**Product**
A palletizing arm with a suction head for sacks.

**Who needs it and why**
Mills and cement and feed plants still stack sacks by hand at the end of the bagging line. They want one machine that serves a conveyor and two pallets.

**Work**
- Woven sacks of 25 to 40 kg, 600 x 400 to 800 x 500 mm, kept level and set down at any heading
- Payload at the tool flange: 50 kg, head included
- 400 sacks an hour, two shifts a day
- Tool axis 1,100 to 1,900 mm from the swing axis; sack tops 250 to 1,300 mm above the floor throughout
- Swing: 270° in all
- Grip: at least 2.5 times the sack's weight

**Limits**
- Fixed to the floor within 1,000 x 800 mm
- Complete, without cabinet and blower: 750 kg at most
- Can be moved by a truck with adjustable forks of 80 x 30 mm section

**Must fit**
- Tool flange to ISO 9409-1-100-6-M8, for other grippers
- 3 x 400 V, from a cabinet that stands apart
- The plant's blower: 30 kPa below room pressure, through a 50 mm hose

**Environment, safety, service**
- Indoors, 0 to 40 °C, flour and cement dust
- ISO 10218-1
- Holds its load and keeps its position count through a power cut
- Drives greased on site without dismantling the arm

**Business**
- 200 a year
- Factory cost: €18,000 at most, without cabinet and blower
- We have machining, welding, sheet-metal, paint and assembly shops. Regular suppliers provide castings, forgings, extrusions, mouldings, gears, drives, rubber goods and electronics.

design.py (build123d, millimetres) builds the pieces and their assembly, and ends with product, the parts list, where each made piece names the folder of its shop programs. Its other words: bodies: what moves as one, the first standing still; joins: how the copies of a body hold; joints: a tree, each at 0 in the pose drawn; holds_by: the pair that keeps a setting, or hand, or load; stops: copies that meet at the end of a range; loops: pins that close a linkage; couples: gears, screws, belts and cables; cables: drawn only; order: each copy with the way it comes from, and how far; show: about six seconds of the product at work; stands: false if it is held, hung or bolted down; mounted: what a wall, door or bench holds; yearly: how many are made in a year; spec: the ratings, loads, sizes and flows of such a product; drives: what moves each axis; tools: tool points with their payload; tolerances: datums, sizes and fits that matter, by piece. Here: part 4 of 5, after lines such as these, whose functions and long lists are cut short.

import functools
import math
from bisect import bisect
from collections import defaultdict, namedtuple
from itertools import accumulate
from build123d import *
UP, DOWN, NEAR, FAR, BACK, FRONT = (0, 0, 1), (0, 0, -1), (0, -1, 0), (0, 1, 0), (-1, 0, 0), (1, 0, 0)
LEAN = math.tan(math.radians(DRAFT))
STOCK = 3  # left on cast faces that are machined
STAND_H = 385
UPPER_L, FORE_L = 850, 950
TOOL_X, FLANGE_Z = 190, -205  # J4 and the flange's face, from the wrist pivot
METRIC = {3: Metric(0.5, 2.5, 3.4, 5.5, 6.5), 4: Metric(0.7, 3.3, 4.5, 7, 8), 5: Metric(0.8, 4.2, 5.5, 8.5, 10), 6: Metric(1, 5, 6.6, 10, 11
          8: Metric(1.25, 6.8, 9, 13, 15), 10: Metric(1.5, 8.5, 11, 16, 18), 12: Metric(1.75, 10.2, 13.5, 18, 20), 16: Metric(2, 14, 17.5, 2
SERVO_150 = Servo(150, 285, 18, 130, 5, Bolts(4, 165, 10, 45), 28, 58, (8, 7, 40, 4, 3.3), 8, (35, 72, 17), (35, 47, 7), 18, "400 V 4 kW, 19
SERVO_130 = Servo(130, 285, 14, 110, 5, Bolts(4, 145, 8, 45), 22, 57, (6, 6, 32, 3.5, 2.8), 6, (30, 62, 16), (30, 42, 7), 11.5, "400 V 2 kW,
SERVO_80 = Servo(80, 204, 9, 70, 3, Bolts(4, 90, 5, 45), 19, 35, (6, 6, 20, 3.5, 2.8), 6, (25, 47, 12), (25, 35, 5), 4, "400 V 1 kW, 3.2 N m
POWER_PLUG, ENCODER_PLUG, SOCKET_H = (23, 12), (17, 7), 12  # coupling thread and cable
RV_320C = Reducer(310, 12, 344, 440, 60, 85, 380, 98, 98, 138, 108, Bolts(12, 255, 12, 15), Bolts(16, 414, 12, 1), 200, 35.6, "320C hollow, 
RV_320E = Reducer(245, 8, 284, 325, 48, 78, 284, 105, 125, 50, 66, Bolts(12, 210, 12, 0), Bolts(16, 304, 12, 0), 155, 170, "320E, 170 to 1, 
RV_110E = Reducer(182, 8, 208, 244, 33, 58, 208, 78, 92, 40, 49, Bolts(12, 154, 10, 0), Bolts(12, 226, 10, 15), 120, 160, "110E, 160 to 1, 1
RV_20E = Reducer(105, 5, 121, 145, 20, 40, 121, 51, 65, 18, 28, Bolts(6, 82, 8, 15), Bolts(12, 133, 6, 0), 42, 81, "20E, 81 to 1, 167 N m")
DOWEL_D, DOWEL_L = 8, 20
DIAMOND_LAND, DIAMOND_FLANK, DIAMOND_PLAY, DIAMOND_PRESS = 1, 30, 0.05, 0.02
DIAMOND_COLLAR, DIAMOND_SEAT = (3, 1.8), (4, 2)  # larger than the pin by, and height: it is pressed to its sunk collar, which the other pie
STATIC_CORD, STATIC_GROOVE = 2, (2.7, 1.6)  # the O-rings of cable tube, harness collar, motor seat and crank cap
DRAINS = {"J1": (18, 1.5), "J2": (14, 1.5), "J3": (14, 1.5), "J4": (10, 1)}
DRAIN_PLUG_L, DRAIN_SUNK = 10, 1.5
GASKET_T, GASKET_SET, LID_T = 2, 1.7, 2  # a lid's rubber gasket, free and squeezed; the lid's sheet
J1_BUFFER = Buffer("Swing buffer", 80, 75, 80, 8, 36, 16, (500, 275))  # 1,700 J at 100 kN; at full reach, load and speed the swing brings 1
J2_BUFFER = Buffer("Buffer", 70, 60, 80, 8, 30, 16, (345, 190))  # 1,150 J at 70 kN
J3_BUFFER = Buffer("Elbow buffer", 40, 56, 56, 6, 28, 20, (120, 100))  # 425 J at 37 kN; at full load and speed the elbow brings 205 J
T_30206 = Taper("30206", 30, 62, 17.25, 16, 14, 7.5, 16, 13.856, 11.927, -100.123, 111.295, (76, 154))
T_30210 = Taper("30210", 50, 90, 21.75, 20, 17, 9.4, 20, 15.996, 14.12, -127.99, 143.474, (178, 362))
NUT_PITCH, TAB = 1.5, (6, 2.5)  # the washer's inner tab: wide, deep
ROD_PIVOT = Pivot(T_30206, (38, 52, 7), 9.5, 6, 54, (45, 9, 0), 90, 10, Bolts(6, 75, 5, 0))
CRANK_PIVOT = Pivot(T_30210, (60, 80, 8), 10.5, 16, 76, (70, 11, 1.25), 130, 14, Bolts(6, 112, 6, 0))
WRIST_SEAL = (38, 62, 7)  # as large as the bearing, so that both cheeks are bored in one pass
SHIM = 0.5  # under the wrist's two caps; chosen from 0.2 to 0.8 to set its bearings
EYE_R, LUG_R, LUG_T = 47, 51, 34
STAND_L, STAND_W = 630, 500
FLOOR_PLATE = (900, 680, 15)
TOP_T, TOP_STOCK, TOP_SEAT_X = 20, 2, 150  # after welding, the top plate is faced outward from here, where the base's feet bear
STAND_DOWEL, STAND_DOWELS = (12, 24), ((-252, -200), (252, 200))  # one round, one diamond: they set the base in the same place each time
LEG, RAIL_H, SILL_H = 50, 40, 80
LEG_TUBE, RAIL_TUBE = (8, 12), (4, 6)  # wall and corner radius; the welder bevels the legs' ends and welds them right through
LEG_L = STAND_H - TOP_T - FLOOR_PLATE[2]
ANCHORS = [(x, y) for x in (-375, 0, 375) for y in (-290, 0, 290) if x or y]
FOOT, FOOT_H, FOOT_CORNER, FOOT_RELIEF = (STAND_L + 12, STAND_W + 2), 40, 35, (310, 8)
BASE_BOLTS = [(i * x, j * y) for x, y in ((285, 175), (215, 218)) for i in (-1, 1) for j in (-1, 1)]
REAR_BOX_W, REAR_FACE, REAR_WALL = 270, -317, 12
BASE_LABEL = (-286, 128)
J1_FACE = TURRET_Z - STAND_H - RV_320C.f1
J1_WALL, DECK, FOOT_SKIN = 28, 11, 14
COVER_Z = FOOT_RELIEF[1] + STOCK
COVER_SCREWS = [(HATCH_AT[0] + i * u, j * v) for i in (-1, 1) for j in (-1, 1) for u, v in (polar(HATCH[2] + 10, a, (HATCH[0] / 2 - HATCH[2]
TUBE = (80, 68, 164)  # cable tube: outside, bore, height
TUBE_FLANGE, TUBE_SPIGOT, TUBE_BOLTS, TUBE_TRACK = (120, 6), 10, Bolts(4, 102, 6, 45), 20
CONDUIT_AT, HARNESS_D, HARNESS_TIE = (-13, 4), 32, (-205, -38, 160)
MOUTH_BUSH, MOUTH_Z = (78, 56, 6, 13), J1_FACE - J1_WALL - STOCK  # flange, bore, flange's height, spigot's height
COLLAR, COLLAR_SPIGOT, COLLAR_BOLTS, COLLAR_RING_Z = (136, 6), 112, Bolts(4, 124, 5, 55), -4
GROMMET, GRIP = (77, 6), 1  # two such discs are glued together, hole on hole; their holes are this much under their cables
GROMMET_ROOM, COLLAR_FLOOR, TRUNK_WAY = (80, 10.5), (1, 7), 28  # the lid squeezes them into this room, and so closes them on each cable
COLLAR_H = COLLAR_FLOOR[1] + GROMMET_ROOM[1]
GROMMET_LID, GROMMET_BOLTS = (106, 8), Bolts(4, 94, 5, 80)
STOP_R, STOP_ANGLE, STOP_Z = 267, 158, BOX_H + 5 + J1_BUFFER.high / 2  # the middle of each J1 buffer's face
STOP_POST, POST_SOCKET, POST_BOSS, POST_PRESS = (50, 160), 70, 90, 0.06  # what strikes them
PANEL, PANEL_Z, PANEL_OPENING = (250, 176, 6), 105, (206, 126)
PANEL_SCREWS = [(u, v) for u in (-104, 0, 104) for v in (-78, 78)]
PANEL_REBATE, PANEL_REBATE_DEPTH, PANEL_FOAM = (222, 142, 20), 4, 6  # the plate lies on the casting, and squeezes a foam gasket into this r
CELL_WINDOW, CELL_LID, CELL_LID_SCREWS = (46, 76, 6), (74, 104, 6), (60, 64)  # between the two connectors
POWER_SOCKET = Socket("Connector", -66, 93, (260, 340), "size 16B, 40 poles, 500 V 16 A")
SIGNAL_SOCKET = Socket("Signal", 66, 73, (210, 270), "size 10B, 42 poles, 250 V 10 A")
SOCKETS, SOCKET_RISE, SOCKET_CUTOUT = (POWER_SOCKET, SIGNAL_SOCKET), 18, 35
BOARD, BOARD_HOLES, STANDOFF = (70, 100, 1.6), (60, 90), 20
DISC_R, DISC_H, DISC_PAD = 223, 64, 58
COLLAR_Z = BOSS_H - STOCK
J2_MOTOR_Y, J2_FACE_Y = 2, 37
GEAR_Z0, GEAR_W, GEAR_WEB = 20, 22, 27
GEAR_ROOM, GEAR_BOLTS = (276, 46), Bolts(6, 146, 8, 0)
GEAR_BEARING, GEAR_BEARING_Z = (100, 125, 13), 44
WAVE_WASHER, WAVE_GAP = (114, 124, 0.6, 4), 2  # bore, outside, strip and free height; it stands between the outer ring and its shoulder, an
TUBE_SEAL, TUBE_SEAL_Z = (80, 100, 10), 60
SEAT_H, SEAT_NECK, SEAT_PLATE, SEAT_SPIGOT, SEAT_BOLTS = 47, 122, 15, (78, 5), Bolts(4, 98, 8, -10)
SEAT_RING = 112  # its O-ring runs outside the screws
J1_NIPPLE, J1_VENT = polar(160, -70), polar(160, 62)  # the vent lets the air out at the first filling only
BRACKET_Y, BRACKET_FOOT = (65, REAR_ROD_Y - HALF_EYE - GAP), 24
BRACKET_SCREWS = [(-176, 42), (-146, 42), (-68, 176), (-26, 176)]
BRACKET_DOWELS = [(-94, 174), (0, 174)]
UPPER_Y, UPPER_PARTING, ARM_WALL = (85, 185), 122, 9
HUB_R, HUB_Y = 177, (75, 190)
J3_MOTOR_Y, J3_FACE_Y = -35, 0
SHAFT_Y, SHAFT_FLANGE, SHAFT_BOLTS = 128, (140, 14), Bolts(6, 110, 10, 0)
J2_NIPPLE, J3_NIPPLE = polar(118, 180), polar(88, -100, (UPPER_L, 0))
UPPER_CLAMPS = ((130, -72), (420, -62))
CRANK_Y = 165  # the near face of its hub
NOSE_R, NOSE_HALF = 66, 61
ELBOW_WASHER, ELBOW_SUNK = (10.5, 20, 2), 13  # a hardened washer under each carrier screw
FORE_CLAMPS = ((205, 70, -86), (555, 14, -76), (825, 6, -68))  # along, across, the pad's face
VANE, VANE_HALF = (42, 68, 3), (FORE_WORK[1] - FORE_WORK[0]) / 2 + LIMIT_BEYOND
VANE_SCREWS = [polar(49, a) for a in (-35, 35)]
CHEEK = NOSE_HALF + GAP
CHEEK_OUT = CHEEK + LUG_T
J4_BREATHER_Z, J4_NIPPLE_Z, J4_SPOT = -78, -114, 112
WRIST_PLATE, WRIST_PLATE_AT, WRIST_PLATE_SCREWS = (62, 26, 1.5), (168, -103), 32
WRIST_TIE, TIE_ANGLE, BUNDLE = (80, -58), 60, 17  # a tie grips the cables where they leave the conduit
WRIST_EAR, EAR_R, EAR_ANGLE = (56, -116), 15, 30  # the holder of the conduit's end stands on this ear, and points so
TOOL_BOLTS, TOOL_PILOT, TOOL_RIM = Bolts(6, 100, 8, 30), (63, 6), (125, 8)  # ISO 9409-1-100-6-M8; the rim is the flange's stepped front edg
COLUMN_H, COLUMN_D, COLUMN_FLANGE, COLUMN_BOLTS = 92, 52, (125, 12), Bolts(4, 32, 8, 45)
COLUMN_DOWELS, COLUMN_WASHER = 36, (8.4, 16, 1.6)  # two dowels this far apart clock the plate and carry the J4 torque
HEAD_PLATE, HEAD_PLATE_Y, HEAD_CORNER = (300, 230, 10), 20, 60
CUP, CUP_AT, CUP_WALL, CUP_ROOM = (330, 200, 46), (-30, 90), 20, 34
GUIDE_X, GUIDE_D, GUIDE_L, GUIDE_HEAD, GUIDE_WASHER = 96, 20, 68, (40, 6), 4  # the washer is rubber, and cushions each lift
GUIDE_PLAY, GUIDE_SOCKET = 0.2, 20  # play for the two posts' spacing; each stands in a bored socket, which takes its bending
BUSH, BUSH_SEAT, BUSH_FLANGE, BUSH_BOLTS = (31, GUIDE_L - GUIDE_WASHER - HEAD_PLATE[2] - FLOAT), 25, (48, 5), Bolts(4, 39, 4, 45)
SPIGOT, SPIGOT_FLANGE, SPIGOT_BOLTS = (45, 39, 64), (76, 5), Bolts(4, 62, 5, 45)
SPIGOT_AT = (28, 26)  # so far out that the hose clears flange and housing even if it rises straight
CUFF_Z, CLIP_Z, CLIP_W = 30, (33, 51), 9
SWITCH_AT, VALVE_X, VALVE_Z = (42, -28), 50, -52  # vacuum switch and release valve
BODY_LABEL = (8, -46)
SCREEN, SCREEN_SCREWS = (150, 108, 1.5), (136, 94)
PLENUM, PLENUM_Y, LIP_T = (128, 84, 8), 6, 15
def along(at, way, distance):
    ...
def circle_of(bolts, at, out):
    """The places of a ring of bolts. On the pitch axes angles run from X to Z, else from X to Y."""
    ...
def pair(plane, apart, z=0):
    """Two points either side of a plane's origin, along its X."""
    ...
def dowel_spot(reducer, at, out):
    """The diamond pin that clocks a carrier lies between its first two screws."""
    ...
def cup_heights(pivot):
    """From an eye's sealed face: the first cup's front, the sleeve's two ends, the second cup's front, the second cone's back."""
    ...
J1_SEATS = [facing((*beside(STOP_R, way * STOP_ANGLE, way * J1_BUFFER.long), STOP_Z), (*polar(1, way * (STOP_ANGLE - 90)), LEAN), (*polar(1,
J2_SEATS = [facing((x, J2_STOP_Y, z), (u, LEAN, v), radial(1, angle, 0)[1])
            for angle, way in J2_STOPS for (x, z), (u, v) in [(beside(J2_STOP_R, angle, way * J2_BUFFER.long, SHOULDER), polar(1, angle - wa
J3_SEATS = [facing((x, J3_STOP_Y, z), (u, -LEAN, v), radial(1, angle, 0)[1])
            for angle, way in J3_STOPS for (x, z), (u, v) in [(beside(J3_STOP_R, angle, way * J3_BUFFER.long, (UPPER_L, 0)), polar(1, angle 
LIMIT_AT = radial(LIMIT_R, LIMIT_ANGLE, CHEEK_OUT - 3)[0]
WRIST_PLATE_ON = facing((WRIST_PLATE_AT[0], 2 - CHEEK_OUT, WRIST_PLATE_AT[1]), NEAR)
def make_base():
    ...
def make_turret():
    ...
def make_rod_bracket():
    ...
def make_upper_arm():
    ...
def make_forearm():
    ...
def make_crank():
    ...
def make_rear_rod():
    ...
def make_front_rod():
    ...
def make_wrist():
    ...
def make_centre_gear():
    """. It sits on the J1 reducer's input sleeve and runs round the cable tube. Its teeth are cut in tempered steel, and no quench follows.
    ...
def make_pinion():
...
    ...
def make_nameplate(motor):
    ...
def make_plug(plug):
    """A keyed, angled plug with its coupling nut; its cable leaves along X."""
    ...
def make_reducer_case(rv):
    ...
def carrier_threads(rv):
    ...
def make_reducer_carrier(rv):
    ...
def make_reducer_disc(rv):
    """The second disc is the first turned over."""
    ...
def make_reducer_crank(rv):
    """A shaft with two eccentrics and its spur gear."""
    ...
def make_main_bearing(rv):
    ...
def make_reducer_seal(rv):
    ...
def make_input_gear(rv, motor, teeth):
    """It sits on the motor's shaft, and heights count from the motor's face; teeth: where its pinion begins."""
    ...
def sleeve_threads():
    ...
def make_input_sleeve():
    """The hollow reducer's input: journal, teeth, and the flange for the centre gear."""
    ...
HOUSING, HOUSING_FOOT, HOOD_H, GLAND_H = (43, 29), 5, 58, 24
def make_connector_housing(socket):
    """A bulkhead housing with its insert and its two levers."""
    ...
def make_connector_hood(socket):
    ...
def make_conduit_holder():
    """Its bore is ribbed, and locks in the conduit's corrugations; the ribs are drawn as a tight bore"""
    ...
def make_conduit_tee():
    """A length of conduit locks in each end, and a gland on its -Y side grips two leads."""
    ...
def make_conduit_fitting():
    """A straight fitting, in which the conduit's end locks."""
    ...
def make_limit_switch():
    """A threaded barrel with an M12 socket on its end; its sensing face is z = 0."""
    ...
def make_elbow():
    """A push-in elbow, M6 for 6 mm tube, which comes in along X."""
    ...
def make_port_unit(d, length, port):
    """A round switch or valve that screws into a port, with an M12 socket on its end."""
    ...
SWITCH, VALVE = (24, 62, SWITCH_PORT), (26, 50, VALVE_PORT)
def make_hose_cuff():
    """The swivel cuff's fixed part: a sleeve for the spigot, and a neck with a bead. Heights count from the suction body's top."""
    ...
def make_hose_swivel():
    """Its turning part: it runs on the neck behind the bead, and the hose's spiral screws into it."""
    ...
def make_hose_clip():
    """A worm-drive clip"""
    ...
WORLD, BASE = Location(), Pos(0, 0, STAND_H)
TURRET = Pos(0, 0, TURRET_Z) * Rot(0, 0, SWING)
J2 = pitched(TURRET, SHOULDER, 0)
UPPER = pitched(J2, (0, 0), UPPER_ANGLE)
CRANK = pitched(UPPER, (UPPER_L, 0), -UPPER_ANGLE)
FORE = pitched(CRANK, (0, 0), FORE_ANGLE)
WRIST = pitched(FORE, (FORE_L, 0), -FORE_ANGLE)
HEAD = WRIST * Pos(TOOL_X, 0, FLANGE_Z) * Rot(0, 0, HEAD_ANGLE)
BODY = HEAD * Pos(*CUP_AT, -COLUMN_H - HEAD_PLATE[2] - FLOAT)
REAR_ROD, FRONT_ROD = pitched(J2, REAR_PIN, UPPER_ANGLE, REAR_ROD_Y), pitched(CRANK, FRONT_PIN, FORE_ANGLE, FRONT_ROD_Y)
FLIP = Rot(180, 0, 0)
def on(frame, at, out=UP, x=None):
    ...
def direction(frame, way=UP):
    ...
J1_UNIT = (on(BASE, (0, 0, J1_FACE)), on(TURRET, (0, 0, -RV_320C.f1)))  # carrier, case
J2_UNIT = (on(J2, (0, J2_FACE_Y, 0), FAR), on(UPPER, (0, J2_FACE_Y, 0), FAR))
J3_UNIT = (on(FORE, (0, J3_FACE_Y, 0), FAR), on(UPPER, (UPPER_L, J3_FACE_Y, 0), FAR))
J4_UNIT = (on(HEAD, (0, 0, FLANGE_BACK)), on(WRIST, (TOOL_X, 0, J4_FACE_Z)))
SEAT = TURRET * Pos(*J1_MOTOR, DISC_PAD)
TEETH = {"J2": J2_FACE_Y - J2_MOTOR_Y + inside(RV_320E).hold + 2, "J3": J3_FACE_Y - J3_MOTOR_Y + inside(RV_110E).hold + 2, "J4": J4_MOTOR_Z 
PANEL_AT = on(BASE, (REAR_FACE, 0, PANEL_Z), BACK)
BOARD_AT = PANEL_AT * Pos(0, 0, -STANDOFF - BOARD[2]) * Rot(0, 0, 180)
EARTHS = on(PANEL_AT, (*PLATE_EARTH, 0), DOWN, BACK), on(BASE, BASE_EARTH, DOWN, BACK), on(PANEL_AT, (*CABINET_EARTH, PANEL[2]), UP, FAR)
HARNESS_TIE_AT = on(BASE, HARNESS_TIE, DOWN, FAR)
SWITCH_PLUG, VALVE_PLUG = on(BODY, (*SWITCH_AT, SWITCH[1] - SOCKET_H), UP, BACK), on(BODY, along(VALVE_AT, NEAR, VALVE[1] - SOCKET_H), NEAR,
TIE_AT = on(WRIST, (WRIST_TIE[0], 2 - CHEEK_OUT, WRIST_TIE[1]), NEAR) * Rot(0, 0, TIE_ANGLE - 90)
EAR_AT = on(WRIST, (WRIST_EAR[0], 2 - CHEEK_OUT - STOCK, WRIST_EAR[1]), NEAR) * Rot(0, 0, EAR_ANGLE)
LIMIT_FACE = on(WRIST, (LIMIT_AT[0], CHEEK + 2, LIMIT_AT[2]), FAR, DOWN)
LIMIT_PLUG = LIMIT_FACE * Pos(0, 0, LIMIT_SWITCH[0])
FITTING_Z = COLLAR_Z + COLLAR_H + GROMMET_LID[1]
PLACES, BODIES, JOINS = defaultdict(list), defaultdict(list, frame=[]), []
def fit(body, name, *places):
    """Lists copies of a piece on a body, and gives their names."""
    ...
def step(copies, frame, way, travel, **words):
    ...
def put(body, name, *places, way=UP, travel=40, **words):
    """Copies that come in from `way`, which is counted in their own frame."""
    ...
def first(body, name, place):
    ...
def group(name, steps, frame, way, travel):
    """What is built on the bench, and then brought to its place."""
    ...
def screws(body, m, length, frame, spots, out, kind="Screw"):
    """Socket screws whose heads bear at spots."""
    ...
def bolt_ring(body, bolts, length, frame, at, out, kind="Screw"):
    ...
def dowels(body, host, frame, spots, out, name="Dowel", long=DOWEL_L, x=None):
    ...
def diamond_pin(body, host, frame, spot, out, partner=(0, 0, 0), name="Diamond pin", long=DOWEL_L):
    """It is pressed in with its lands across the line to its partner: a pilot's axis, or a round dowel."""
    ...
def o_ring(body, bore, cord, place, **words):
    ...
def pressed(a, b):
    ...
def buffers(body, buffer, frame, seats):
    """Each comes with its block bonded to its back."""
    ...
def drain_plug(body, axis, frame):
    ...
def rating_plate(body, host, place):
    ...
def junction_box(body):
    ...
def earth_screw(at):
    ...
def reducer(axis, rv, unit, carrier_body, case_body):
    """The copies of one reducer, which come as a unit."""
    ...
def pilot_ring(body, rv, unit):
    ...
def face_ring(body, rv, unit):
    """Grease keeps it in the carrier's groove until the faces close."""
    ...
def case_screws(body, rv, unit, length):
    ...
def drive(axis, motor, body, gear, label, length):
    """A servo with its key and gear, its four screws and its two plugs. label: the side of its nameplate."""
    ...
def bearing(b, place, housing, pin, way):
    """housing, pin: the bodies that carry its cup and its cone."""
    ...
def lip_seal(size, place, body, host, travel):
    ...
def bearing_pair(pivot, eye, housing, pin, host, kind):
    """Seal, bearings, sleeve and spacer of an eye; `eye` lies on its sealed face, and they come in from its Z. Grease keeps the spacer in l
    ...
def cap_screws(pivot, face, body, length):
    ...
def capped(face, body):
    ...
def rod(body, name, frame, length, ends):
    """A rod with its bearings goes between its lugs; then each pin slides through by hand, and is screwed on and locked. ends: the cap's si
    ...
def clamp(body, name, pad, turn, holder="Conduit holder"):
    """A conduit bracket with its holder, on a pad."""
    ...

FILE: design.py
def stand():
    floor, under, (x, y) = FLOOR_PLATE[2], STAND_H - TOP_T, ((STAND_L - LEG) / 2, (STAND_W - LEG) / 2)
    steps = [first("frame", "Floor plate", WORLD), put("frame", "Leg", *[Pos(*p, floor) for p in corners(2 * x, 2 * y)])]
    for rail, z, plate in (("sill", floor + SILL_H / 2, "Floor plate-1"), ("rail", under - RAIL_H / 2, "Top plate-1")):
        steps += [put("frame", f"Long {rail}", *[on(WORLD, (-LONG_RAIL / 2, j * y, z), FRONT, FAR) for j in (-1, 1)], way=FAR, travel=STAND_H + 40 - z),
                  put("frame", f"Short {rail}", *[on(WORLD, (i * x, SHORT_RAIL / 2, z), NEAR) for i in (-1, 1)], way=FAR, travel=STAND_H + 40 - z)]
        for k, (i, j) in enumerate(((1, 1), (1, 2), (2, 1), (2, 2)), 1):
            JOINS.extend([f"Leg-{k}", other, "weld"] for other in (plate, f"Short {rail}-{i}", f"Long {rail}-{j}"))
        JOINS.extend([plate, f"{length} {rail}-{k}", "weld"] for length in ("Long", "Short") for k in (1, 2))
    return [*steps, put("frame", "Top plate", Pos(0, 0, under)), put("frame", "Anchor stud", *[Pos(*p, floor + 45) for p in ANCHORS], travel=70),
            put("frame", "Washer M16", *[Pos(*p, floor) for p in ANCHORS], travel=50), put("frame", "Nut M16", *[Pos(*p, floor + 3) for p in ANCHORS], travel=50)]


def base():
    tube, (x, z) = BASE * Pos(0, 0, J1_FACE - TUBE_FLANGE[1]), BASE_LABEL
    sealed = [first("frame", "Cable tube", tube), o_ring("frame", TUBE[0] - 2 * STATIC_CORD, STATIC_CORD, tube * Pos(0, 0, -TUBE_SPIGOT / 2), in_place="opened")]
    pressed("Harness bush-1", "Base-1")
    return [first("frame", "Base", BASE), *earth_screw(EARTHS[1]), put("frame", "Harness bush", BASE * Pos(0, 0, MOUTH_Z), way=DOWN),
            put("frame", "Harness tie", on(HARNESS_TIE_AT, tie_loop(HARNESS_D), FRONT, UP), way=FRONT), screws("frame", 6, 12, HARNESS_TIE_AT, [(0, 0, CABLE_TIE_EYE_T)], UP),
            *group("cable tube", sealed, tube, UP, 40), bolt_ring("frame", TUBE_BOLTS, 16, tube, (0, 0, TUBE_FLANGE[1]), UP),
            *buffers("frame", J1_BUFFER, BASE, J1_SEATS), drain_plug("frame", "J1", BASE), diamond_pin("frame", "Base", BASE, *dowel_spot(RV_320C, (0, 0, J1_FACE), UP), UP),
            rating_plate("frame", "Base", on(BASE, (x, (z + STOCK) * LEAN - REAR_BOX_W / 2 - 5, z), (0, -1, LEAN)))]


def swing_unit():
    """Base and turret are joined on the bench, where a straight driver reaches the carrier's screws through the hatch in the base's floor; then they go on the stand."""
    rv, race, bench = RV_320C, TURRET * Pos(0, 0, GEAR_BEARING_Z), base()
    bracket, foot = [(*p, DISC_PAD) for p in BRACKET_DOWELS], [(*p, 0) for p in STAND_DOWELS]
    gearing = [{"put": reducer("J1", rv, J1_UNIT, "frame", "turret") + fit("centre gear", "J1 reducer input sleeve", J1_UNIT[1])}, pilot_ring("turret", rv, J1_UNIT), face_ring("frame", rv, J1_UNIT),
               put("centre gear", "Centre gear", TURRET), bolt_ring("centre gear", GEAR_BOLTS, 16, TURRET, (0, 0, GEAR_Z0 + GEAR_W - 8.5), UP),
               step([*fit("turret", "Gear bearing outer ring", race), *fit("centre gear", "Gear bearing inner ring", race)], race, UP, 20)]
    steps = [first("turret", "Turret", TURRET), put("turret", "Stop post", on(TURRET, (STOP_R, 0, POST_SOCKET), DOWN), travel=POST_SOCKET + 10),
             diamond_pin("turret", "Turret", J2, *dowel_spot(RV_320E, (0, J2_FACE_Y, 0), FAR), FAR),
             dowels("turret", "Turret", TURRET, bracket[:1], UP), diamond_pin("turret", "Turret", TURRET, bracket[1], UP, bracket[0]),
             put("turret", "Wave washer", race * Pos(0, 0, GEAR_BEARING[2] + WAVE_GAP / 2), way=DOWN, travel=70),
             *group("J1 reducer", gearing, TURRET, DOWN, 160), case_screws("turret", rv, J1_UNIT, 45)]
    pressed("Stop post-1", "Turret-1")
    pressed("Gear bearing inner ring-1", "Centre gear-1")  # the outer ring floats in its seat, against the wave washer
    bench += [*group("turret", steps, TURRET, UP, 200), bolt_ring("frame", rv.inner, 50, BASE, (0, 0, J1_FACE - J1_WALL), DOWN)]
    return [dowels("frame", "Top plate", BASE, foot[:1], UP, "Stand dowel", STAND_DOWEL[1]),
            diamond_pin("frame", "Top plate", BASE, foot[1], UP, foot[0], "Stand diamond pin", STAND_DOWEL[1]), *group("swing unit", bench, BASE, UP, 40),
            put("frame", "Washer M16", *[BASE * Pos(*p, FOOT_H - 2) for p in BASE_BOLTS], travel=10),
            screws("frame", 16, 60, BASE, [(*p, FOOT_H + 1) for p in BASE_BOLTS], UP)]


def turret():
    collar, bracket = TURRET * Pos(0, 0, COLLAR_Z), TURRET * Pos(0, 0, DISC_PAD)
    seat = [first("turret", "Motor seat", SEAT), o_ring("turret", SEAT_RING, STATIC_CORD, SEAT * Pos(0, 0, STATIC_GROOVE[1] / 2), way=DOWN)]
    sealed = [first("turret", "Harness collar", collar), lip_seal(TUBE_SEAL, TURRET * Pos(0, 0, TUBE_SEAL_Z + TUBE_SEAL[2]) * FLIP, "turret", "Harness collar-1", 20),
              o_ring("turret", COLLAR_SPIGOT - 2 * STATIC_CORD, STATIC_CORD, collar * Pos(0, 0, COLLAR_RING_Z), in_place="opened")]
    middle = collar * Pos(0, 0, COLLAR_H - GROMMET_ROOM[1] / 2)
    discs = [first("turret", "Harness grommet", middle * Pos(0, 0, -GROMMET[1])), put("turret", "Harness grommet", middle, travel=10)]
    JOINS.append(["Harness grommet-1", "Harness grommet-2", "glue"])
    return [{"group": "harness collar", "steps": sealed}, {"put": ["@harness collar"], "path": [[0, 0, 30], [300 * v for v in direction(TURRET, BACK)]]},
            bolt_ring("turret", COLLAR_BOLTS, 12, collar, (0, 0, COLLAR[1]), UP),
            *group("grommet", discs, middle, UP, 30),
            put("turret", "Grommet lid", collar * Pos(0, 0, COLLAR_H), travel=10), bolt_ring("turret", GROMMET_BOLTS, 20, TURRET, (0, 0, FITTING_Z), UP),
            put("turret", "Conduit fitting", TURRET * Pos(*CONDUIT_AT, FITTING_Z), travel=12),
            *group("motor seat", seat, SEAT, UP, 40), bolt_ring("turret", SEAT_BOLTS, 40, SEAT, (0, 0, SEAT_H - 18), UP), *drive("J1", SERVO_150, "turret", "Pinion", 1, 35),
            put("turret", "Grease nipple", TURRET * Pos(*J1_NIPPLE, DISC_PAD + 4), travel=12), put("turret", "Vent screw", TURRET * Pos(*J1_VENT, DISC_PAD + 2), travel=14),
            *buffers("turret", J2_BUFFER, TURRET, J2_SEATS), drain_plug("turret", "J2", TURRET),
            put("turret", "Rod bracket", bracket), screws("turret", 12, 45, bracket, [(*p, BRACKET_FOOT - 4) for p in BRACKET_SCREWS], UP)]


def upper_arm():
    body, shaft = "upper arm", on(UPPER, (UPPER_L, CRANK_Y, 0), FAR)
    steps = [first(body, "Upper arm", UPPER)]
    for axis, rv, unit, carrier, length in (("J2", RV_320E, J2_UNIT, "turret", 55), ("J3", RV_110E, J3_UNIT, "forearm", 45)):
        steps += [*group(f"{axis} reducer", [{"put": reducer(axis, rv, unit, carrier, body)}, pilot_ring(body, rv, unit), face_ring(carrier, rv, unit)], UPPER, NEAR, 110),
                  case_screws(body, rv, unit, length)]
    steps += [put(body, "Crank shaft", shaft), bolt_ring(body, SHAFT_BOLTS, 35, UPPER, (UPPER_L, SHAFT_Y + SHAFT_FLANGE[1], 0), FAR),
              put(body, "Grease nipple", on(UPPER, (J2_NIPPLE[0], HUB_Y[1] - 2, J2_NIPPLE[1]), FAR), on(UPPER, (J3_NIPPLE[0], SHAFT_Y + 4, J3_NIPPLE[1]), FAR), travel=12),
              *buffers(body, J3_BUFFER, UPPER, J3_SEATS)]
    return [*group(body, steps, UPPER, FAR, 100),
            bolt_ring("turret", RV_320E.inner, 45, J2, (0, J2_MOTOR_Y + 13, 0), NEAR), *drive("J2", SERVO_150, "turret", "J2 reducer input gear", 1, 35)]


def forearm():
    """Under the bench press it takes its diamond pin, with the anvil on the motor's seat, and then the wrist's pin, with a tube through the far cheek as the anvil."""
    seat, vane = J3_MOTOR_Y + ELBOW_SUNK, on(FORE, (FORE_L, NOSE_HALF, 0), FAR)
    beam = [first("forearm", "Forearm", FORE), diamond_pin("forearm", "Forearm", FORE, *dowel_spot(RV_110E, (0, J3_FACE_Y, 0), FAR), FAR),
            put("forearm", "Limit vane", vane, travel=10), screws("forearm", 4, 12, vane, [(*p, VANE[2]) for p in VANE_SCREWS], UP, "Countersunk screw")]
    return [*group("forearm", [*beam, *wrist()], FORE, NEAR, 120),
            put("forearm", "Washer M10", *[on(FORE, s, NEAR) for s in circle_of(RV_110E.inner, (0, seat, 0), NEAR)], travel=20),
            bolt_ring("forearm", RV_110E.inner, 40, FORE, (0, seat - ELBOW_WASHER[2], 0), NEAR), drain_plug("forearm", "J3", FORE), *drive("J3", SERVO_130, "forearm", "J3 reducer input gear", -1, 30)]


def crank():
    pivot, eye, shaft = CRANK_PIVOT, on(CRANK, (0, CRANK_Y, 0), FAR), on(UPPER, (UPPER_L, CRANK_Y, 0), FAR)
    face, back = eye * Pos(0, 0, pivot.width), cup_heights(pivot)[4]
    return [*group("crank", [first("crank", "Crank", CRANK), *bearing_pair(pivot, eye, "crank", "upper arm", "Crank-1", "Crank")], CRANK, FAR, 110),
            put("upper arm", "Tab washer", shaft * Pos(0, 0, back), travel=20), put("upper arm", "Lock nut M50", shaft * Pos(0, 0, back + pivot.nut[2]), travel=20),
            *group("crank cap", [first("crank", "Crank cap", face), o_ring("crank", pivot.bearing.od - 2 * STATIC_CORD, STATIC_CORD, face * Pos(0, 0, CAP_RING_Z), in_place="opened")], face, UP, 30),
            cap_screws(pivot, face, "crank", 20)]

def wrist():
    rv, cheeks = RV_20E, [on(WRIST, along((0, 0, 0), out, CHEEK), out) for out in (NEAR, FAR)]
    flange = [first("head", "Tool flange", HEAD), diamond_pin("head", "Tool flange", HEAD, *dowel_spot(rv, (0, 0, FLANGE_BACK), UP), UP)]
    steps = [first("wrist", "Wrist", WRIST), *group("J4 reducer", [{"put": reducer("J4", rv, J4_UNIT, "head", "wrist")}, pilot_ring("wrist", rv, J4_UNIT), face_ring("head", rv, J4_UNIT)], WRIST, DOWN, 70),
             case_screws("wrist", rv, J4_UNIT, 35), *drive("J4", SERVO_80, "wrist", "J4 reducer input gear", -1, 20),
             *group("tool flange", flange, HEAD, DOWN, 40), bolt_ring("head", rv.inner, 20, HEAD, (0, 0, 12), DOWN),
             put("wrist", "Grease nipple", on(WRIST, (TOOL_X, CHEEK_OUT - 4, J4_NIPPLE_Z), FAR), travel=12),
             put("wrist", "Breather elbow", on(WRIST, (TOOL_X, 4 - CHEEK_OUT, J4_BREATHER_Z), NEAR, (-0.8, 0, 0.6)), travel=12),
             put("wrist", "Cable tie", on(TIE_AT, tie_loop(BUNDLE), FRONT, UP), way=FRONT), screws("wrist", 6, 40, TIE_AT, [(0, 0, CABLE_TIE_EYE_T)], UP),
             put("wrist", "Nut M6", on(TIE_AT, (0, 0, CHEEK + 4 - CHEEK_OUT), DOWN), travel=15), drain_plug("head", "J4", HEAD),
             put("wrist", "Conduit holder", EAR_AT, travel=10), screws("wrist", 6, 40, WRIST, [(WRIST_EAR[0], -CHEEK - 2, WRIST_EAR[1])], FAR), *junction_box("wrist"),
             put("wrist", "Limit switch", LIMIT_FACE), put("wrist", "Nut M12", on(WRIST, LIMIT_AT, FAR)), put("wrist", "Lead plug", LIMIT_PLUG, travel=16),
             put("wrist", "Wrist plate", WRIST * WRIST_PLATE_ON.location, travel=10), screws("wrist", 4, 8, WRIST, pair(WRIST_PLATE_ON, WRIST_PLATE_SCREWS, WRIST_PLATE[2]), NEAR)]
    steps = [*group("wrist", steps, FORE, FRONT, 200), put("forearm", "Wrist pin", on(FORE, (FORE_L, 0, 0), FAR), way=DOWN, travel=200)]
    pressed("Wrist pin-1", "Forearm-1")
    for eye in cheeks:
        rollers = bearing(ROD_PIVOT.bearing, eye * Pos(0, 0, cup_heights(ROD_PIVOT)[1] + SHIM) * FLIP, "wrist", "forearm", DOWN)
        pressed(rollers["put"][1], "Wrist pin-1")
        steps += [lip_seal(WRIST_SEAL, eye * Pos(0, 0, 2), "wrist", "Wrist-1", 60), rollers,  # a stepped drift sets the seal 2 deep in the cheek
                  put("wrist", "Cap shim", eye * Pos(0, 0, LUG_T), travel=10), *capped(eye * Pos(0, 0, LUG_T + SHIM), "wrist")]
    return steps


def rods():
    return [*rod("rear rod", "Rear rod", REAR_ROD, UPPER_L, ((FAR, "turret", J2), (NEAR, "crank", CRANK))),
            *rod("front rod", "Front rod", FRONT_ROD, FORE_L, ((NEAR, "crank", CRANK), (FAR, "wrist", WRIST)))]


UPPER_PADS = [(on(UPPER, (x, UPPER_Y[1] + 4, z), FAR, DOWN), turn) for (x, z), turn in zip(UPPER_CLAMPS, (-112, -90))]
FORE_PADS = [(on(FORE, (x, y, z), NEAR, BACK), turn) for (x, z, y), turn in zip(FORE_CLAMPS, (130, 180, 150))]
FORE_PADS[0] += ("Conduit tee",)


def electrics():
    top, posts = PANEL[2], corners(*BOARD_HOLES)
    lid, cover = PANEL_AT * Pos(0, 0, top + GASKET_SET), BASE * Pos(0, 0, COVER_Z - GASKET_SET - LID_T)
    steps = [first("frame", "Connector plate", PANEL_AT), put("frame", "Plate gasket", PANEL_AT * Pos(0, 0, -PANEL_FOAM), way=DOWN),
             put("frame", "Standoff", *[PANEL_AT * Pos(*p, -STANDOFF) for p in posts], way=DOWN), put("frame", "Battery board", BOARD_AT, way=DOWN),
             screws("frame", 3, 6, BOARD_AT, [(*p, 0) for p in posts], DOWN), *earth_screw(EARTHS[0]), *earth_screw(EARTHS[2]),
             put("frame", "Lid gasket", PANEL_AT * Pos(0, 0, top), travel=10), put("frame", "Battery lid", lid, travel=10), screws("frame", 4, 10, lid, [(*p, LID_T) for p in corners(*CELL_LID_SCREWS)], UP)]
    covered = [first("frame", "Bottom cover", cover), put("frame", "Cover gasket", cover * Pos(0, 0, LID_T), travel=10)]
    JOINS.extend([["Plate gasket-1", "Connector plate-1", "glue"], ["Cover gasket-1", "Bottom cover-1", "glue"]])  # both are self-adhesive
    for socket in SOCKETS:
        at = PANEL_AT * Pos(socket.y, -SOCKET_RISE, top)
        steps += [step([*fit("frame", f"{socket.name} housing", at), *fit("frame", f"{socket.name} hood", at)], at, UP, 30), screws("frame", 4, 10, at, [(*p, HOUSING_FOOT) for p in socket_screws(socket)], UP)]
    return [*group("connector plate", steps, PANEL_AT, UP, 60), screws("frame", 6, 16, PANEL_AT, [(*p, top) for p in PANEL_SCREWS], UP),
            {"group": "bottom cover", "steps": covered}, {"put": ["@bottom cover"], "path": [[0, 0, -STAND_H / 2], [0, -STAND_W, 0]]},
            {**screws("frame", 5, 10, cover, [(*p, 0) for p in COVER_SCREWS], DOWN), "travel": STAND_H / 2},
            *[s for body, pads in (("upper arm", UPPER_PADS), ("forearm", FORE_PADS)) for k, pad in enumerate(pads, 1) for s in clamp(body, f"{body} clamp {k}", *pad)]]


def head():
    under, spigot, cup = -COLUMN_H - HEAD_PLATE[2], BODY * Pos(*SPIGOT_AT), "suction body"
    bushes = [HEAD * Pos(*p, -COLUMN_H) for p in GUIDES]
    body = [first(cup, "Suction body", BODY), put(cup, "Screen", BODY * Pos(0, PLENUM_Y, CUP_CEILING) * FLIP), screws(cup, 4, 8, BODY, [(*p, CUP_CEILING - SCREEN[2]) for p in SCREEN_SPOTS], DOWN),
            put(cup, "Suction lip", BODY * Pos(0, 0, -CUP_H) * FLIP), put(cup, "Hose spigot", spigot), bolt_ring(cup, SPIGOT_BOLTS, 14, spigot, (0, 0, SPIGOT_FLANGE[1]), UP),
            put(cup, "Vacuum switch", BODY * Pos(*SWITCH_AT, 0), travel=16), put(cup, "Release valve", on(BODY, VALVE_AT, NEAR), travel=16),
            *junction_box(cup), *[put(cup, "Lead plug", at, travel=16) for at in (SWITCH_PLUG, VALVE_PLUG)],
            rating_plate(cup, "Suction body", on(BODY, (BODY_LABEL[0], -CUP[1] / 2, BODY_LABEL[1]), NEAR)),
            *group("hose cuff", [{"put": fit(cup, "Hose cuff", spigot) + fit("hose swivel", "Hose swivel", spigot)},
                                 *[put(cup, "Hose clip", spigot * Pos(0, 0, z) * Rot(0, 0, 90), way=DOWN) for z in CLIP_Z[::-1]]], spigot, UP, 50)]
    column = [first("head", "Head column", HEAD), dowels("head", "Head column", HEAD, pair(Plane.XY, COLUMN_DOWELS, -COLUMN_H), DOWN), diamond_pin("head", "Head column", HEAD, TOOL_DOWEL, UP)]
    plate = [first("head", "Head plate", HEAD * Pos(0, 0, under)), put("head", "Guide bush", *bushes), *[bolt_ring("head", BUSH_BOLTS, 14, at, (0, 0, BUSH_FLANGE[1]), UP) for at in bushes]]
    JOINS.extend([["Suction lip-1", "Suction body-1", "glue"], ["Hose cuff-1", "Hose spigot-1", "press"], *[[f"Hose clip-{k}", "Hose cuff-1", "clamp"] for k in (1, 2)]])
    return [*group("head column", column, HEAD, DOWN, 40), bolt_ring("head", TOOL_BOLTS, 22, HEAD, (0, 0, -COLUMN_FLANGE[1]), DOWN),
            *group("head plate", plate, HEAD, DOWN, 50),
            put("head", "Washer M8", *[on(HEAD, s, DOWN) for s in circle_of(COLUMN_BOLTS, (0, 0, under), DOWN)], travel=10),
            bolt_ring("head", COLUMN_BOLTS, 30, HEAD, (0, 0, under - COLUMN_WASHER[2]), DOWN), *group(cup, body, HEAD, DOWN, 130),
            put(cup, "Guide washer", *[at * Pos(0, 0, BUSH[1]) for at in bushes], travel=10), put(cup, "Guide post", *[BODY * Pos(*p) for p in pair(Plane.XY, 2 * GUIDE_X)], travel=GUIDE_SOCKET + GUIDE_L + 2),
            screws(cup, 8, 25, BODY, pair(Plane.XY, 2 * GUIDE_X, CUP_CEILING), DOWN)]


ORDER = [*stand(), *swing_unit(), *turret(), *upper_arm(), *forearm(), *crank(), *rods(), *electrics(), *head()]


def placed(name, piece):
    return [place * piece for place in PLACES[name]]


if __name__ == "__main__":
    assembly = Compound(children=[
        *placed("Floor plate", make_floor_plate()),  # Floor plate
        *placed("Leg", make_box_tube(LEG, LEG_L, *LEG_TUBE)),  # Leg
        *placed("Long rail", make_box_tube(RAIL_H, LONG_RAIL, *RAIL_TUBE)),  # Long rail
        *placed("Short rail", make_box_tube(RAIL_H, SHORT_RAIL, *RAIL_TUBE)),  # Short rail
        *placed("Long sill", make_box_tube(SILL_H, LONG_RAIL, *RAIL_TUBE)),  # Long sill
        *placed("Short sill", make_box_tube(SILL_H, SHORT_RAIL, *RAIL_TUBE)),  # Short sill
        *placed("Top plate", make_top_plate()),  # Top plate
        *placed("Anchor stud", make_pin(16, -60, 0, 0.6)),  # Anchor stud
        *placed("Washer M16", make_washer(17, 30, 3)),  # Washer M16
        *placed("Nut M16", make_nut()),  # Nut M16
        *placed("Cable tube", make_cable_tube()),  # Cable tube
        *placed("Base", make_base()),  # Base
        *placed("Ring terminal", make_ring_terminal()),  # Ring terminal
        *placed("Lock washer", make_washer(5.1, 9.2, LOCK_WASHER)),  # Lock washer
        *placed("Harness grommet", make_harness_grommet()),  # Harness grommet
        *placed("Harness bush", make_harness_bush()),  # Harness bush
        *placed("Harness tie", make_cable_tie(HARNESS_D)),  # Harness tie
        *placed("Swing buffer", make_buffer(J1_BUFFER)),  # Swing buffer
        *placed("Swing buffer back", make_buffer_back(J1_BUFFER)),  # Swing buffer back
        *placed("Buffer", make_buffer(J2_BUFFER)),  # Buffer
        *placed("Buffer back", make_buffer_back(J2_BUFFER)),  # Buffer back
        *placed("Elbow buffer", make_buffer(J3_BUFFER)),  # Elbow buffer
        *placed("Elbow buffer back", make_buffer_back(J3_BUFFER)),  # Elbow buffer back
        *placed("Rating plate", make_rating_plate()),  # Rating plate
        *placed("Drain plug M10", make_drain_plug(10)),  # Drain plug M10
        *placed("Drain plug M14", make_drain_plug(14)),  # Drain plug M14
        *placed("Drain plug M18", make_drain_plug(18)),  # Drain plug M18
        *placed("Dowel", make_pin(DOWEL_D, 0, DOWEL_L, 0.8)),  # Dowel
        *placed("Stand dowel", make_pin(STAND_DOWEL[0], 0, STAND_DOWEL[1], 1.2)),  # Stand dowel
        *placed("Diamond pin", make_diamond_pin(DOWEL_D, DOWEL_L, 0.8)),  # Diamond pin
        *placed("Stand diamond pin", make_diamond_pin(*STAND_DOWEL, 1.2)),  # Stand diamond pin
        *placed("J1 reducer case", make_reducer_case(RV_320C)),  # J1 reducer case
        *placed("J1 reducer carrier", make_reducer_carrier(RV_320C)),  # J1 reducer carrier
        *placed("J1 reducer seal", make_reducer_seal(RV_320C)),  # J1 reducer seal
        *placed("J1 reducer main bearing", make_main_bearing(RV_320C)),  # J1 reducer main bearing
        *placed("J1 reducer disc", make_reducer_disc(RV_320C)),  # J1 reducer disc
        *placed("J1 reducer crank", make_reducer_crank(RV_320C)),  # J1 reducer crank
        *placed("J1 reducer input sleeve", make_input_sleeve()),  # J1 reducer input sleeve
        *placed("Centre gear", make_centre_gear()),  # Centre gear
        *placed("Turret", make_turret()),  # Turret
        *placed("Lip seal 80x100x10", make_shaft_seal(*TUBE_SEAL)),  # Lip seal 80x100x10
        *placed("Gear bearing outer ring", make_ball_ring(*GEAR_BEARING, True)),  # Gear bearing outer ring
        *placed("Gear bearing inner ring", make_ball_ring(*GEAR_BEARING, False)),  # Gear bearing inner ring
        *placed("Wave washer", make_wave_washer()),  # Wave washer
        *placed("Stop post", make_stop_post()),  # Stop post
        *placed("Motor seat", make_motor_seat()),  # Motor seat
        *placed("Harness collar", make_harness_collar()),  # Harness collar
        *placed("Grommet lid", make_grommet_lid()),  # Grommet lid
        *placed("Conduit fitting", make_conduit_fitting()),  # Conduit fitting
        *placed("Servo 150 case", make_motor_case(SERVO_150)),  # Servo 150 case
        *placed("Servo 150 rotor", make_motor_rotor(SERVO_150)),  # Servo 150 rotor
        *placed("Servo 150 bearing", make_ball_bearing(*SERVO_150.bearing)),  # Servo 150 bearing
        *placed("Servo 150 seal", make_shaft_seal(*SERVO_150.seal)),  # Servo 150 seal
        *placed("Servo 150 stator", make_motor_stator(SERVO_150)),  # Servo 150 stator
        *placed("Servo 150 brake", make_motor_brake(SERVO_150)),  # Servo 150 brake
        *placed("Servo 150 encoder", make_motor_encoder(SERVO_150)),  # Servo 150 encoder
        *placed("Servo 150 cap", make_motor_cap(SERVO_150)),  # Servo 150 cap
        *placed("Servo 150 nameplate", make_nameplate(SERVO_150)),  # Servo 150 nameplate
        *placed("Key 8x7x40", make_key(SERVO_150)),  # Key 8x7x40
        *placed("Pinion", make_pinion()),  # Pinion
        *placed("End washer", make_end_washer()),  # End washer
        *placed("Power plug", make_plug(POWER_PLUG)),  # Power plug
        *placed("Encoder plug", make_plug(ENCODER_PLUG)),  # Encoder plug
        *placed("Grease nipple", make_grease_nipple()),  # Grease nipple
        *placed("Vent screw", make_set_screw()),  # Vent screw
        *placed("Rod bracket", make_rod_bracket()),  # Rod bracket
        *placed("Upper arm", make_upper_arm()),  # Upper arm
        *placed("J2 reducer case", make_reducer_case(RV_320E)),  # J2 reducer case
        *placed("J2 reducer carrier", make_reducer_carrier(RV_320E)),  # J2 reducer carrier
        *placed("J2 reducer seal", make_reducer_seal(RV_320E)),  # J2 reducer seal
        *placed("J2 reducer main bearing", make_main_bearing(RV_320E)),  # J2 reducer main bearing
        *placed("J2 reducer disc", make_reducer_disc(RV_320E)),  # J2 reducer disc
        *placed("J2 reducer crank", make_reducer_crank(RV_320E)),  # J2 reducer crank
        *placed("J3 reducer case", make_reducer_case(RV_110E)),  # J3 reducer case
        *placed("J3 reducer carrier", make_reducer_carrier(RV_110E)),  # J3 reducer carrier
        *placed("J3 reducer seal", make_reducer_seal(RV_110E)),  # J3 reducer seal
        *placed("J3 reducer main bearing", make_main_bearing(RV_110E)),  # J3 reducer main bearing
        *placed("J3 reducer disc", make_reducer_disc(RV_110E)),  # J3 reducer disc
        *placed("J3 reducer crank", make_reducer_crank(RV_110E)),  # J3 reducer crank
        *placed("Crank shaft", make_crank_shaft()),  # Crank shaft
        *placed("J2 reducer input gear", make_input_gear(RV_320E, SERVO_150, TEETH["J2"])),  # J2 reducer input gear
        *placed("Forearm", make_forearm()),  # Forearm
        *placed("Limit vane", make_limit_vane()),  # Limit vane
        *placed("Countersunk screw M4x12", make_countersunk_screw()),  # Countersunk screw M4x12
        *placed("Limit switch", make_limit_switch()),  # Limit switch
        *placed("Nut M12", make_thin_nut()),  # Nut M12
        *placed("Washer M10", make_washer(*ELBOW_WASHER)),  # Washer M10
        *placed("Servo 130 case", make_motor_case(SERVO_130)),  # Servo 130 case
        *placed("Servo 130 rotor", make_motor_rotor(SERVO_130)),  # Servo 130 rotor
        *placed("Servo 130 bearing", make_ball_bearing(*SERVO_130.bearing)),  # Servo 130 bearing
        *placed("Servo 130 seal", make_shaft_seal(*SERVO_130.seal)),  # Servo 130 seal
        *placed("Servo 130 stator", make_motor_stator(SERVO_130)),  # Servo 130 stator
        *placed("Servo 130 brake", make_motor_brake(SERVO_130)),  # Servo 130 brake
        *placed("Servo 130 encoder", make_motor_encoder(SERVO_130)),  # Servo 130 encoder
        *placed("Servo 130 cap", make_motor_cap(SERVO_130)),  # Servo 130 cap
        *placed("Servo 130 nameplate", make_nameplate(SERVO_130)),  # Servo 130 nameplate
        *placed("Key 6x6x32", make_key(SERVO_130)),  # Key 6x6x32
        *placed("J3 reducer input gear", make_input_gear(RV_110E, SERVO_130, TEETH["J3"])),  # J3 reducer input gear
        *placed("Crank", make_crank()),  # Crank
        *placed("Lip seal 60x80x8", make_shaft_seal(*CRANK_PIVOT.seal)),  # Lip seal 60x80x8
        *placed("30210 cup", make_taper_cup(T_30210)),  # 30210 cup
        *placed("30210 cone", make_taper_cone(T_30210)),  # 30210 cone
        *placed("Crank sleeve", make_bearing_sleeve(CRANK_PIVOT)),  # Crank sleeve
        *placed("Crank spacer", make_bearing_spacer(CRANK_PIVOT)),  # Crank spacer
        *placed("Tab washer", make_tab_washer()),  # Tab washer
        *placed("Lock nut M50", make_lock_nut(CRANK_PIVOT)),  # Lock nut M50
        *placed("Crank cap", make_bearing_cap(CRANK_PIVOT)),  # Crank cap
        *placed("Painted screw M6x20", make_screw(6, 20)),  # Painted screw M6x20
        *placed("Wrist", make_wrist()),  # Wrist
        *placed("J4 reducer case", make_reducer_case(RV_20E)),  # J4 reducer case
        *placed("J4 reducer carrier", make_reducer_carrier(RV_20E)),  # J4 reducer carrier
        *placed("J4 reducer seal", make_reducer_seal(RV_20E)),  # J4 reducer seal
        *placed("J4 reducer main bearing", make_main_bearing(RV_20E)),  # J4 reducer main bearing
        *placed("J4 reducer disc", make_reducer_disc(RV_20E)),  # J4 reducer disc
        *placed("J4 reducer crank", make_reducer_crank(RV_20E)),  # J4 reducer crank
        *placed("Servo 80 case", make_motor_case(SERVO_80)),  # Servo 80 case
        *placed("Servo 80 rotor", make_motor_rotor(SERVO_80)),  # Servo 80 rotor
        *placed("Servo 80 bearing", make_ball_bearing(*SERVO_80.bearing)),  # Servo 80 bearing
        *placed("Servo 80 seal", make_shaft_seal(*SERVO_80.seal)),  # Servo 80 seal
        *placed("Servo 80 stator", make_motor_stator(SERVO_80)),  # Servo 80 stator
        *placed("Servo 80 brake", make_motor_brake(SERVO_80)),  # Servo 80 brake
        *placed("Servo 80 encoder", make_motor_encoder(SERVO_80)),  # Servo 80 encoder
        *placed("Servo 80 cap", make_motor_cap(SERVO_80)),  # Servo 80 cap
        *placed("Servo 80 nameplate", make_nameplate(SERVO_80)),  # Servo 80 nameplate
        *placed("Key 6x6x20", make_key(SERVO_80)),  # Key 6x6x20
        *placed("J4 reducer input gear", make_input_gear(RV_20E, SERVO_80, TEETH["J4"])),  # J4 reducer input gear
        *placed("Tool flange", make_tool_flange()),  # Tool flange
        *placed("Breather elbow", make_elbow()),  # Breather elbow
        *placed("Cable tie", make_cable_tie(BUNDLE)),  # Cable tie
        *placed("Wrist plate", make_wrist_plate()),  # Wrist plate
        *placed("Junction box", make_junction_box()),  # Junction box
        *placed("Lead plug", make_plug(LEAD_PLUG)),  # Lead plug
        *placed("Nut M6", make_nylon_nut()),  # Nut M6
        *placed("Wrist pin", make_wrist_pin()),  # Wrist pin
        *placed("Lip seal 38x62x7", make_shaft_seal(*WRIST_SEAL)),  # Lip seal 38x62x7
        *placed("Lip seal 38x52x7", make_shaft_seal(*ROD_PIVOT.seal)),  # Lip seal 38x52x7
        *placed("30206 cup", make_taper_cup(T_30206)),  # 30206 cup
        *placed("30206 cone", make_taper_cone(T_30206)),  # 30206 cone
        *placed("Cap shim", make_cap_shim()),  # Cap shim
        *placed("Bearing cap", make_bearing_cap(ROD_PIVOT)),  # Bearing cap
        *placed("Painted screw M5x14", make_screw(5, 14)),  # Painted screw M5x14
        *placed("Rear rod", make_rear_rod()),  # Rear rod
        *placed("Rod pin", make_rod_pin()),  # Rod pin
        *placed("Rod sleeve", make_bearing_sleeve(ROD_PIVOT)),  # Rod sleeve
        *placed("Rod spacer", make_bearing_spacer(ROD_PIVOT)),  # Rod spacer
        *placed("Painted screw M6x16", make_screw(6, 16)),  # Painted screw M6x16
        *placed("Lock nut M30", make_lock_nut(ROD_PIVOT)),  # Lock nut M30
        *placed("Front rod", make_front_rod()),  # Front rod
        *placed("Connector plate", make_connector_plate()),  # Connector plate
        *placed("Plate gasket", make_flat(plate_gasket_blank(), PANEL_FOAM)),  # Plate gasket
        *placed("Battery lid", make_flat(battery_lid_blank(), LID_T)),  # Battery lid
        *placed("Lid gasket", make_flat(battery_lid_blank(True), GASKET_T)),  # Lid gasket
        *placed("Bottom cover", make_flat(bottom_cover_blank(), LID_T)),  # Bottom cover
        *placed("Cover gasket", make_flat(bottom_cover_blank(True), GASKET_T)),  # Cover gasket
        *placed("Standoff", make_standoff()),  # Standoff
        *placed("Battery board", make_battery_board()),  # Battery board
        *placed("Connector housing", make_connector_housing(POWER_SOCKET)),  # Connector housing
        *placed("Connector hood", make_connector_hood(POWER_SOCKET)),  # Connector hood
        *placed("Signal housing", make_connector_housing(SIGNAL_SOCKET)),  # Signal housing
        *placed("Signal hood", make_connector_hood(SIGNAL_SOCKET)),  # Signal hood
        *placed("Conduit bracket", make_conduit_bracket()),  # Conduit bracket
        *placed("Conduit holder", make_conduit_holder()),  # Conduit holder
        *placed("Conduit tee", make_conduit_tee()),  # Conduit tee
        *placed("Suction body", make_suction_body()),  # Suction body
        *placed("Screen", make_screen()),  # Screen
        *placed("Suction lip", make_suction_lip()),  # Suction lip
        *placed("Hose spigot", make_hose_spigot()),  # Hose spigot
        *placed("Vacuum switch", make_port_unit(*SWITCH)),  # Vacuum switch
        *placed("Release valve", make_port_unit(*VALVE)),  # Release valve
        *placed("Hose cuff", make_hose_cuff()),  # Hose cuff
        *placed("Hose swivel", make_hose_swivel()),  # Hose swivel
        *placed("Hose clip", make_hose_clip()),  # Hose clip
        *placed("Head column", make_head_column()),  # Head column
        *placed("Head plate", make_head_plate()),  # Head plate
        *placed("Washer M8", make_washer(*COLUMN_WASHER)),  # Washer M8
        *placed("Guide bush", make_guide_bush()),  # Guide bush
        *placed("Guide washer", make_guide_washer()),  # Guide washer

        *placed("Guide post", make_guide_post()),  # Guide post
        *placed("O-ring 42x3", make_o_ring(42, 3)),  # O-ring 42x3
        *placed("O-ring 73x1.5", make_o_ring(73, 1.5)),  # O-ring 73x1.5
        *placed("O-ring 76x2", make_o_ring(76, 2)),  # O-ring 76x2
        *placed("O-ring 86x2", make_o_ring(86, 2)),  # O-ring 86x2
        *placed("O-ring 108x2", make_o_ring(108, 2)),  # O-ring 108x2
        *placed("O-ring 112x2", make_o_ring(112, 2)),  # O-ring 112x2
        *placed("O-ring 113x1.5", make_o_ring(113, 1.5)),  # O-ring 113x1.5
        *placed("O-ring 116x3", make_o_ring(116, 3)),  # O-ring 116x3
        *placed("O-ring 120x3", make_o_ring(120, 3)),  # O-ring 120x3
        *placed("O-ring 133x1.5", make_o_ring(133, 1.5)),  # O-ring 133x1.5
        *placed("O-ring 155x3", make_o_ring(155, 3)),  # O-ring 155x3
        *placed("O-ring 200x3", make_o_ring(200, 3)),  # O-ring 200x3
        *placed("O-ring 203x3", make_o_ring(203, 3)),  # O-ring 203x3
        *placed("O-ring 279x3", make_o_ring(279, 3)),  # O-ring 279x3
        *placed("O-ring 375x3", make_o_ring(375, 3)),  # O-ring 375x3
        *placed("Screw M3x6", make_screw(3, 6)),  # Screw M3x6
        *placed("Screw M4x8", make_screw(4, 8)),  # Screw M4x8
        *placed("Screw M4x10", make_screw(4, 10)),  # Screw M4x10
        *placed("Screw M4x14", make_screw(4, 14)),  # Screw M4x14
        *placed("Screw M4x20", make_screw(4, 20)),  # Screw M4x20
        *placed("Screw M5x8", make_screw(5, 8)),  # Screw M5x8
        *placed("Screw M5x10", make_screw(5, 10)),  # Screw M5x10
        *placed("Screw M5x12", make_screw(5, 12)),  # Screw M5x12
        *placed("Screw M5x14", make_screw(5, 14)),  # Screw M5x14
        *placed("Screw M5x20", make_screw(5, 20)),  # Screw M5x20
        *placed("Screw M6x10", make_screw(6, 10)),  # Screw M6x10
        *placed("Screw M6x12", make_screw(6, 12)),  # Screw M6x12
        *placed("Screw M6x16", make_screw(6, 16)),  # Screw M6x16
        *placed("Screw M6x20", make_screw(6, 20)),  # Screw M6x20
        *placed("Screw M6x35", make_screw(6, 35)),  # Screw M6x35
        *placed("Screw M6x40", make_screw(6, 40)),  # Screw M6x40
        *placed("Screw M8x16", make_screw(8, 16)),  # Screw M8x16
        *placed("Screw M8x20", make_screw(8, 20)),  # Screw M8x20
        *placed("Screw M8x22", make_screw(8, 22)),  # Screw M8x22
        *placed("Screw M8x25", make_screw(8, 25)),  # Screw M8x25
        *placed("Screw M8x30", make_screw(8, 30)),  # Screw M8x30
        *placed("Screw M8x40", make_screw(8, 40)),  # Screw M8x40
        *placed("Screw M10x35", make_screw(10, 35)),  # Screw M10x35
        *placed("Screw M10x40", make_screw(10, 40)),  # Screw M10x40
        *placed("Screw M10x45", make_screw(10, 45)),  # Screw M10x45
        *placed("Screw M12x45", make_screw(12, 45)),  # Screw M12x45
        *placed("Screw M12x50", make_screw(12, 50)),  # Screw M12x50
        *placed("Screw M12x55", make_screw(12, 55)),  # Screw M12x55
        *placed("Screw M16x60", make_screw(16, 60)),  # Screw M16x60
    ])


# ================================================================ The product

ORANGE, GREY, BLACK = "#f29a12 paint", "#8e98a6 paint", "#141416 paint"
MADE = {"mild steel S235": {"Floor plate": GREY, "Leg": GREY, "Long rail": GREY, "Short rail": GREY, "Long sill": GREY, "Short sill": GREY, "Top plate": GREY,
                            "Connector plate": GREY, "Battery lid": GREY, "Bottom cover": "zinc steel", "Conduit bracket": "zinc steel", "Limit vane": "zinc steel"},
        "ductile iron": {"Base": ORANGE, "Turret": ORANGE, "Rod bracket": ORANGE},
        "aluminium A356": {"Upper arm": ORANGE, "Forearm": ORANGE, "Wrist": ORANGE, "Crank": ORANGE, "Rear rod": ORANGE, "Front rod": ORANGE},
        "case-hardening steel 16MnCr5": {"Pinion": "ground steel"},
        "alloy steel 42CrMo4": {"Centre gear": "ground steel", "Crank shaft": "ground steel", "Wrist pin": "ground steel", "Rod pin": ORANGE, "Stop post": ORANGE},
        "steel C45": {"Cable tube": "ground steel", "End washer": "bright steel", "Rod sleeve": "bright steel", "Crank sleeve": "bright steel", "Rod spacer": "ground steel", "Crank spacer": "ground steel",
                      "Bearing cap": ORANGE, "Crank cap": ORANGE, "Tool flange": "nickel", "Guide post": "nickel"},
        "aluminium 6061-T6": {"Motor seat": ORANGE, "Head column": BLACK, "Head plate": BLACK, "Suction body": BLACK, "Hose spigot": "aluminium", "Harness collar": "aluminium",
                              "Grommet lid": "aluminium"},
        "stainless steel 304": {"Screen": "stainless steel", "Cap shim": "stainless steel", "Rating plate": "stainless steel", "Wrist plate": "stainless steel"},
        "brass C360": {"Guide bush": "brass"}, "acetal (POM)": {"Harness bush": "black plastic"}, "FR4": {"Battery board": "green plastic"},
        "foam": {"Suction lip": "black foam", "Plate gasket": "black foam"},
        "rubber EPDM": {"Harness grommet": "black rubber", "Guide washer": "black rubber", "Cover gasket": "black rubber", "Lid gasket": "black rubber"}}
PIECES = {name: {"folder": name.lower().replace(" ", "_"), "material": material, "finish": finish} for material, pieces in MADE.items() for name, finish in pieces.items()}


def thread(male, d, pitch, start, end):
    return {"male": male, "d": d, "pitch": pitch, "from": list(start), "to": list(end)}


def axial(male, d, pitch, z0, z1):
    return [thread(male, d, pitch, (0, 0, z0), (0, 0, z1))]


def lead_socket(top):
    return axial(True, LEAD_PLUG[0], 1, top - SOCKET_H + 1, top)


def buy(name, bought, material, finish, grams, threads=()):
    PIECES[name] = {"bought": bought, "material": material, "finish": finish, "grams": round(grams, 1), **({"threads": list(threads)} if threads else {})}


# Screws of M6 and over are class 12.9, and all go in with thread-locking compound, which seals those that end in a gear room; ports and vents take thread sealant.
# The anchors are drawn from the floor up only
BY_SIZE = {"Screw": ("ISO4762", "blackened steel"), "Painted screw": ("ISO4762", ORANGE), "Countersunk screw": ("ISO10642", "zinc steel"), "O-ring": ("ORING", "black rubber")}
for name in PLACES:
    kind, _, size = name.rpartition(" ")
    if kind in BY_SIZE:
        PIECES[name] = {"bought": f"{BY_SIZE[kind][0]} {size}", "finish": BY_SIZE[kind][1]}
PIECES.update({name: {"bought": bought} for name, bought in {"Anchor stud": "ROD M16x60", "Washer M16": "ISO7089 M16", "Nut M16": "ISO4032 M16", "Dowel": f"ISO2338 {DOWEL_D}x{DOWEL_L}",
                                                             "Vent screw": "ISO4026 M6x8", "Nut M6": "ISO7040 M6", "Nut M12": "ISO4035 M12x1", "Washer M8": "ISO7089 M8",
                                                             "Stand dowel": "ISO2338 {}x{}".format(*STAND_DOWEL)}.items()})

for axis, rv, (case, carrier, seal, bearing, lobed, eccentric, gear) in (
        ("J1", RV_320C, (20500, 22000, 50, 900, 4800, 900, 4000)), ("J2", RV_320E, (12500, 15000, 50, 950, 5000, 1200, 600)),
        ("J3", RV_110E, (5000, 6400, 17, 330, 2000, 550, 290)), ("J4", RV_20E, (1400, 1500, 4, 75, 450, 150, 190))):
    unit = f"cycloidal reducer {rv.rating}"
    buy(f"{axis} reducer case", unit, "steel", ORANGE if axis == "J1" else "blackened steel", case)
    buy(f"{axis} reducer carrier", unit, "steel", "ground steel", carrier, carrier_threads(rv))
    buy(f"{axis} reducer seal", unit, "rubber", "black rubber", seal)
    for part, grams in (("main bearing", bearing), ("disc", lobed), ("crank", eccentric)):
        buy(f"{axis} reducer {part}", unit, "bearing steel", "ground steel", grams)
    buy(f"{axis} reducer input {'sleeve' if axis == 'J1' else 'gear'}", unit, "steel", "blackened steel", gear, sleeve_threads() if axis == "J1" else ())

for motor in (SERVO_150, SERVO_130, SERVO_80):
    name, unit, grams = f"Servo {motor.frame}", f"AC servo motor {motor.frame} frame, {motor.rating}, with 24 V brake, thermal protector, absolute encoder and rotary shaft seal", 1000 * motor.kg
    sockets = [thread(True, plug[0], 1, along(spot, FRONT, 1), along(spot, FRONT, SOCKET_H)) for spot, plug in zip(socket_spots(motor), (POWER_PLUG, ENCODER_PLUG))]
    buy(f"{name} case", unit, "aluminium", BLACK, 0.29 * grams, sockets)
    buy(f"{name} rotor", unit, "steel", "bright steel", 0.23 * grams, axial(False, motor.end_m, METRIC[motor.end_m].pitch, motor.shaft_l, motor.shaft_l - 22))
    for part, material, finish, share in (("stator", "electrical steel and copper", "copper", 0.33), ("bearing", "bearing steel", "ground steel", 0.015), ("brake", "steel", "zinc steel", 0.1),
                                          ("encoder", "aluminium", "#2d6a3f plastic", 0.01), ("cap", "aluminium", BLACK if motor is SERVO_80 else "#19c8dc paint", 0.009), ("seal", "rubber", "black rubber", 0.0006)):
        buy(f"{name} {part}", unit, material, finish, share * grams)
    buy(f"{name} nameplate", unit, "aluminium", "aluminium", 3.5)
    buy("Key {}x{}x{}".format(*motor.key), "parallel key DIN6885 A {} x {} x {}, steel C45".format(*motor.key), "steel C45", "bright steel", 0.0075 * math.prod(motor.key[:3]))

for pivot, size, seal, nut in ((ROD_PIVOT, "KMK 6, self-locking", 16, 58), (CRANK_PIVOT, "KM 10", 38.7, 150)):
    b = pivot.bearing
    for part, grams in zip(("cup", "cone"), b.grams):
        buy(f"{b.name} {part}", f"taper roller bearing {b.name}, {b.bore} x {b.od} x {b.width}", "bearing steel 100Cr6", "ground steel", grams)
    buy("Lip seal {}x{}x{}".format(*pivot.seal), "rotary shaft seal {} x {} x {}, type A, nbr".format(*pivot.seal), "rubber", "black rubber", seal)
    buy(f"Lock nut M{b.bore}", f"slotted lock nut {size}, M{b.bore} x {NUT_PITCH}", "steel", "bright steel", nut, axial(False, b.bore, NUT_PITCH, 0, pivot.nut[1]))
for size, grams in ((TUBE_SEAL, 62.2), (WRIST_SEAL, 27)):
    buy("Lip seal {}x{}x{}".format(*size), "rotary shaft seal {} x {} x {}, type A, nbr".format(*size), "rubber", "black rubber", grams)
for name, (d, long) in (("Diamond pin", (DOWEL_D, DOWEL_L)), ("Stand diamond pin", STAND_DOWEL)):
    buy(name, f"diamond locating pin, shank {d} p6, collar {d + DIAMOND_COLLAR[0]}, head {d - DIAMOND_PLAY:g}, {long} long, hardened and ground", "steel", "ground steel", 0.005 * d ** 2 * long)
buy("Washer M10", "hardened washer {} x {} x {}, 300 HV".format(*ELBOW_WASHER), "steel", "blackened steel", 3.6)
for m, pitch in DRAINS.values():
    buy(f"Drain plug M{m}", f"screw plug DIN 906 M{m} x {pitch}, hexagon socket", "steel", "zinc steel", 0.05 * m ** 2, axial(True, m, pitch, -DRAIN_PLUG_L, 0))
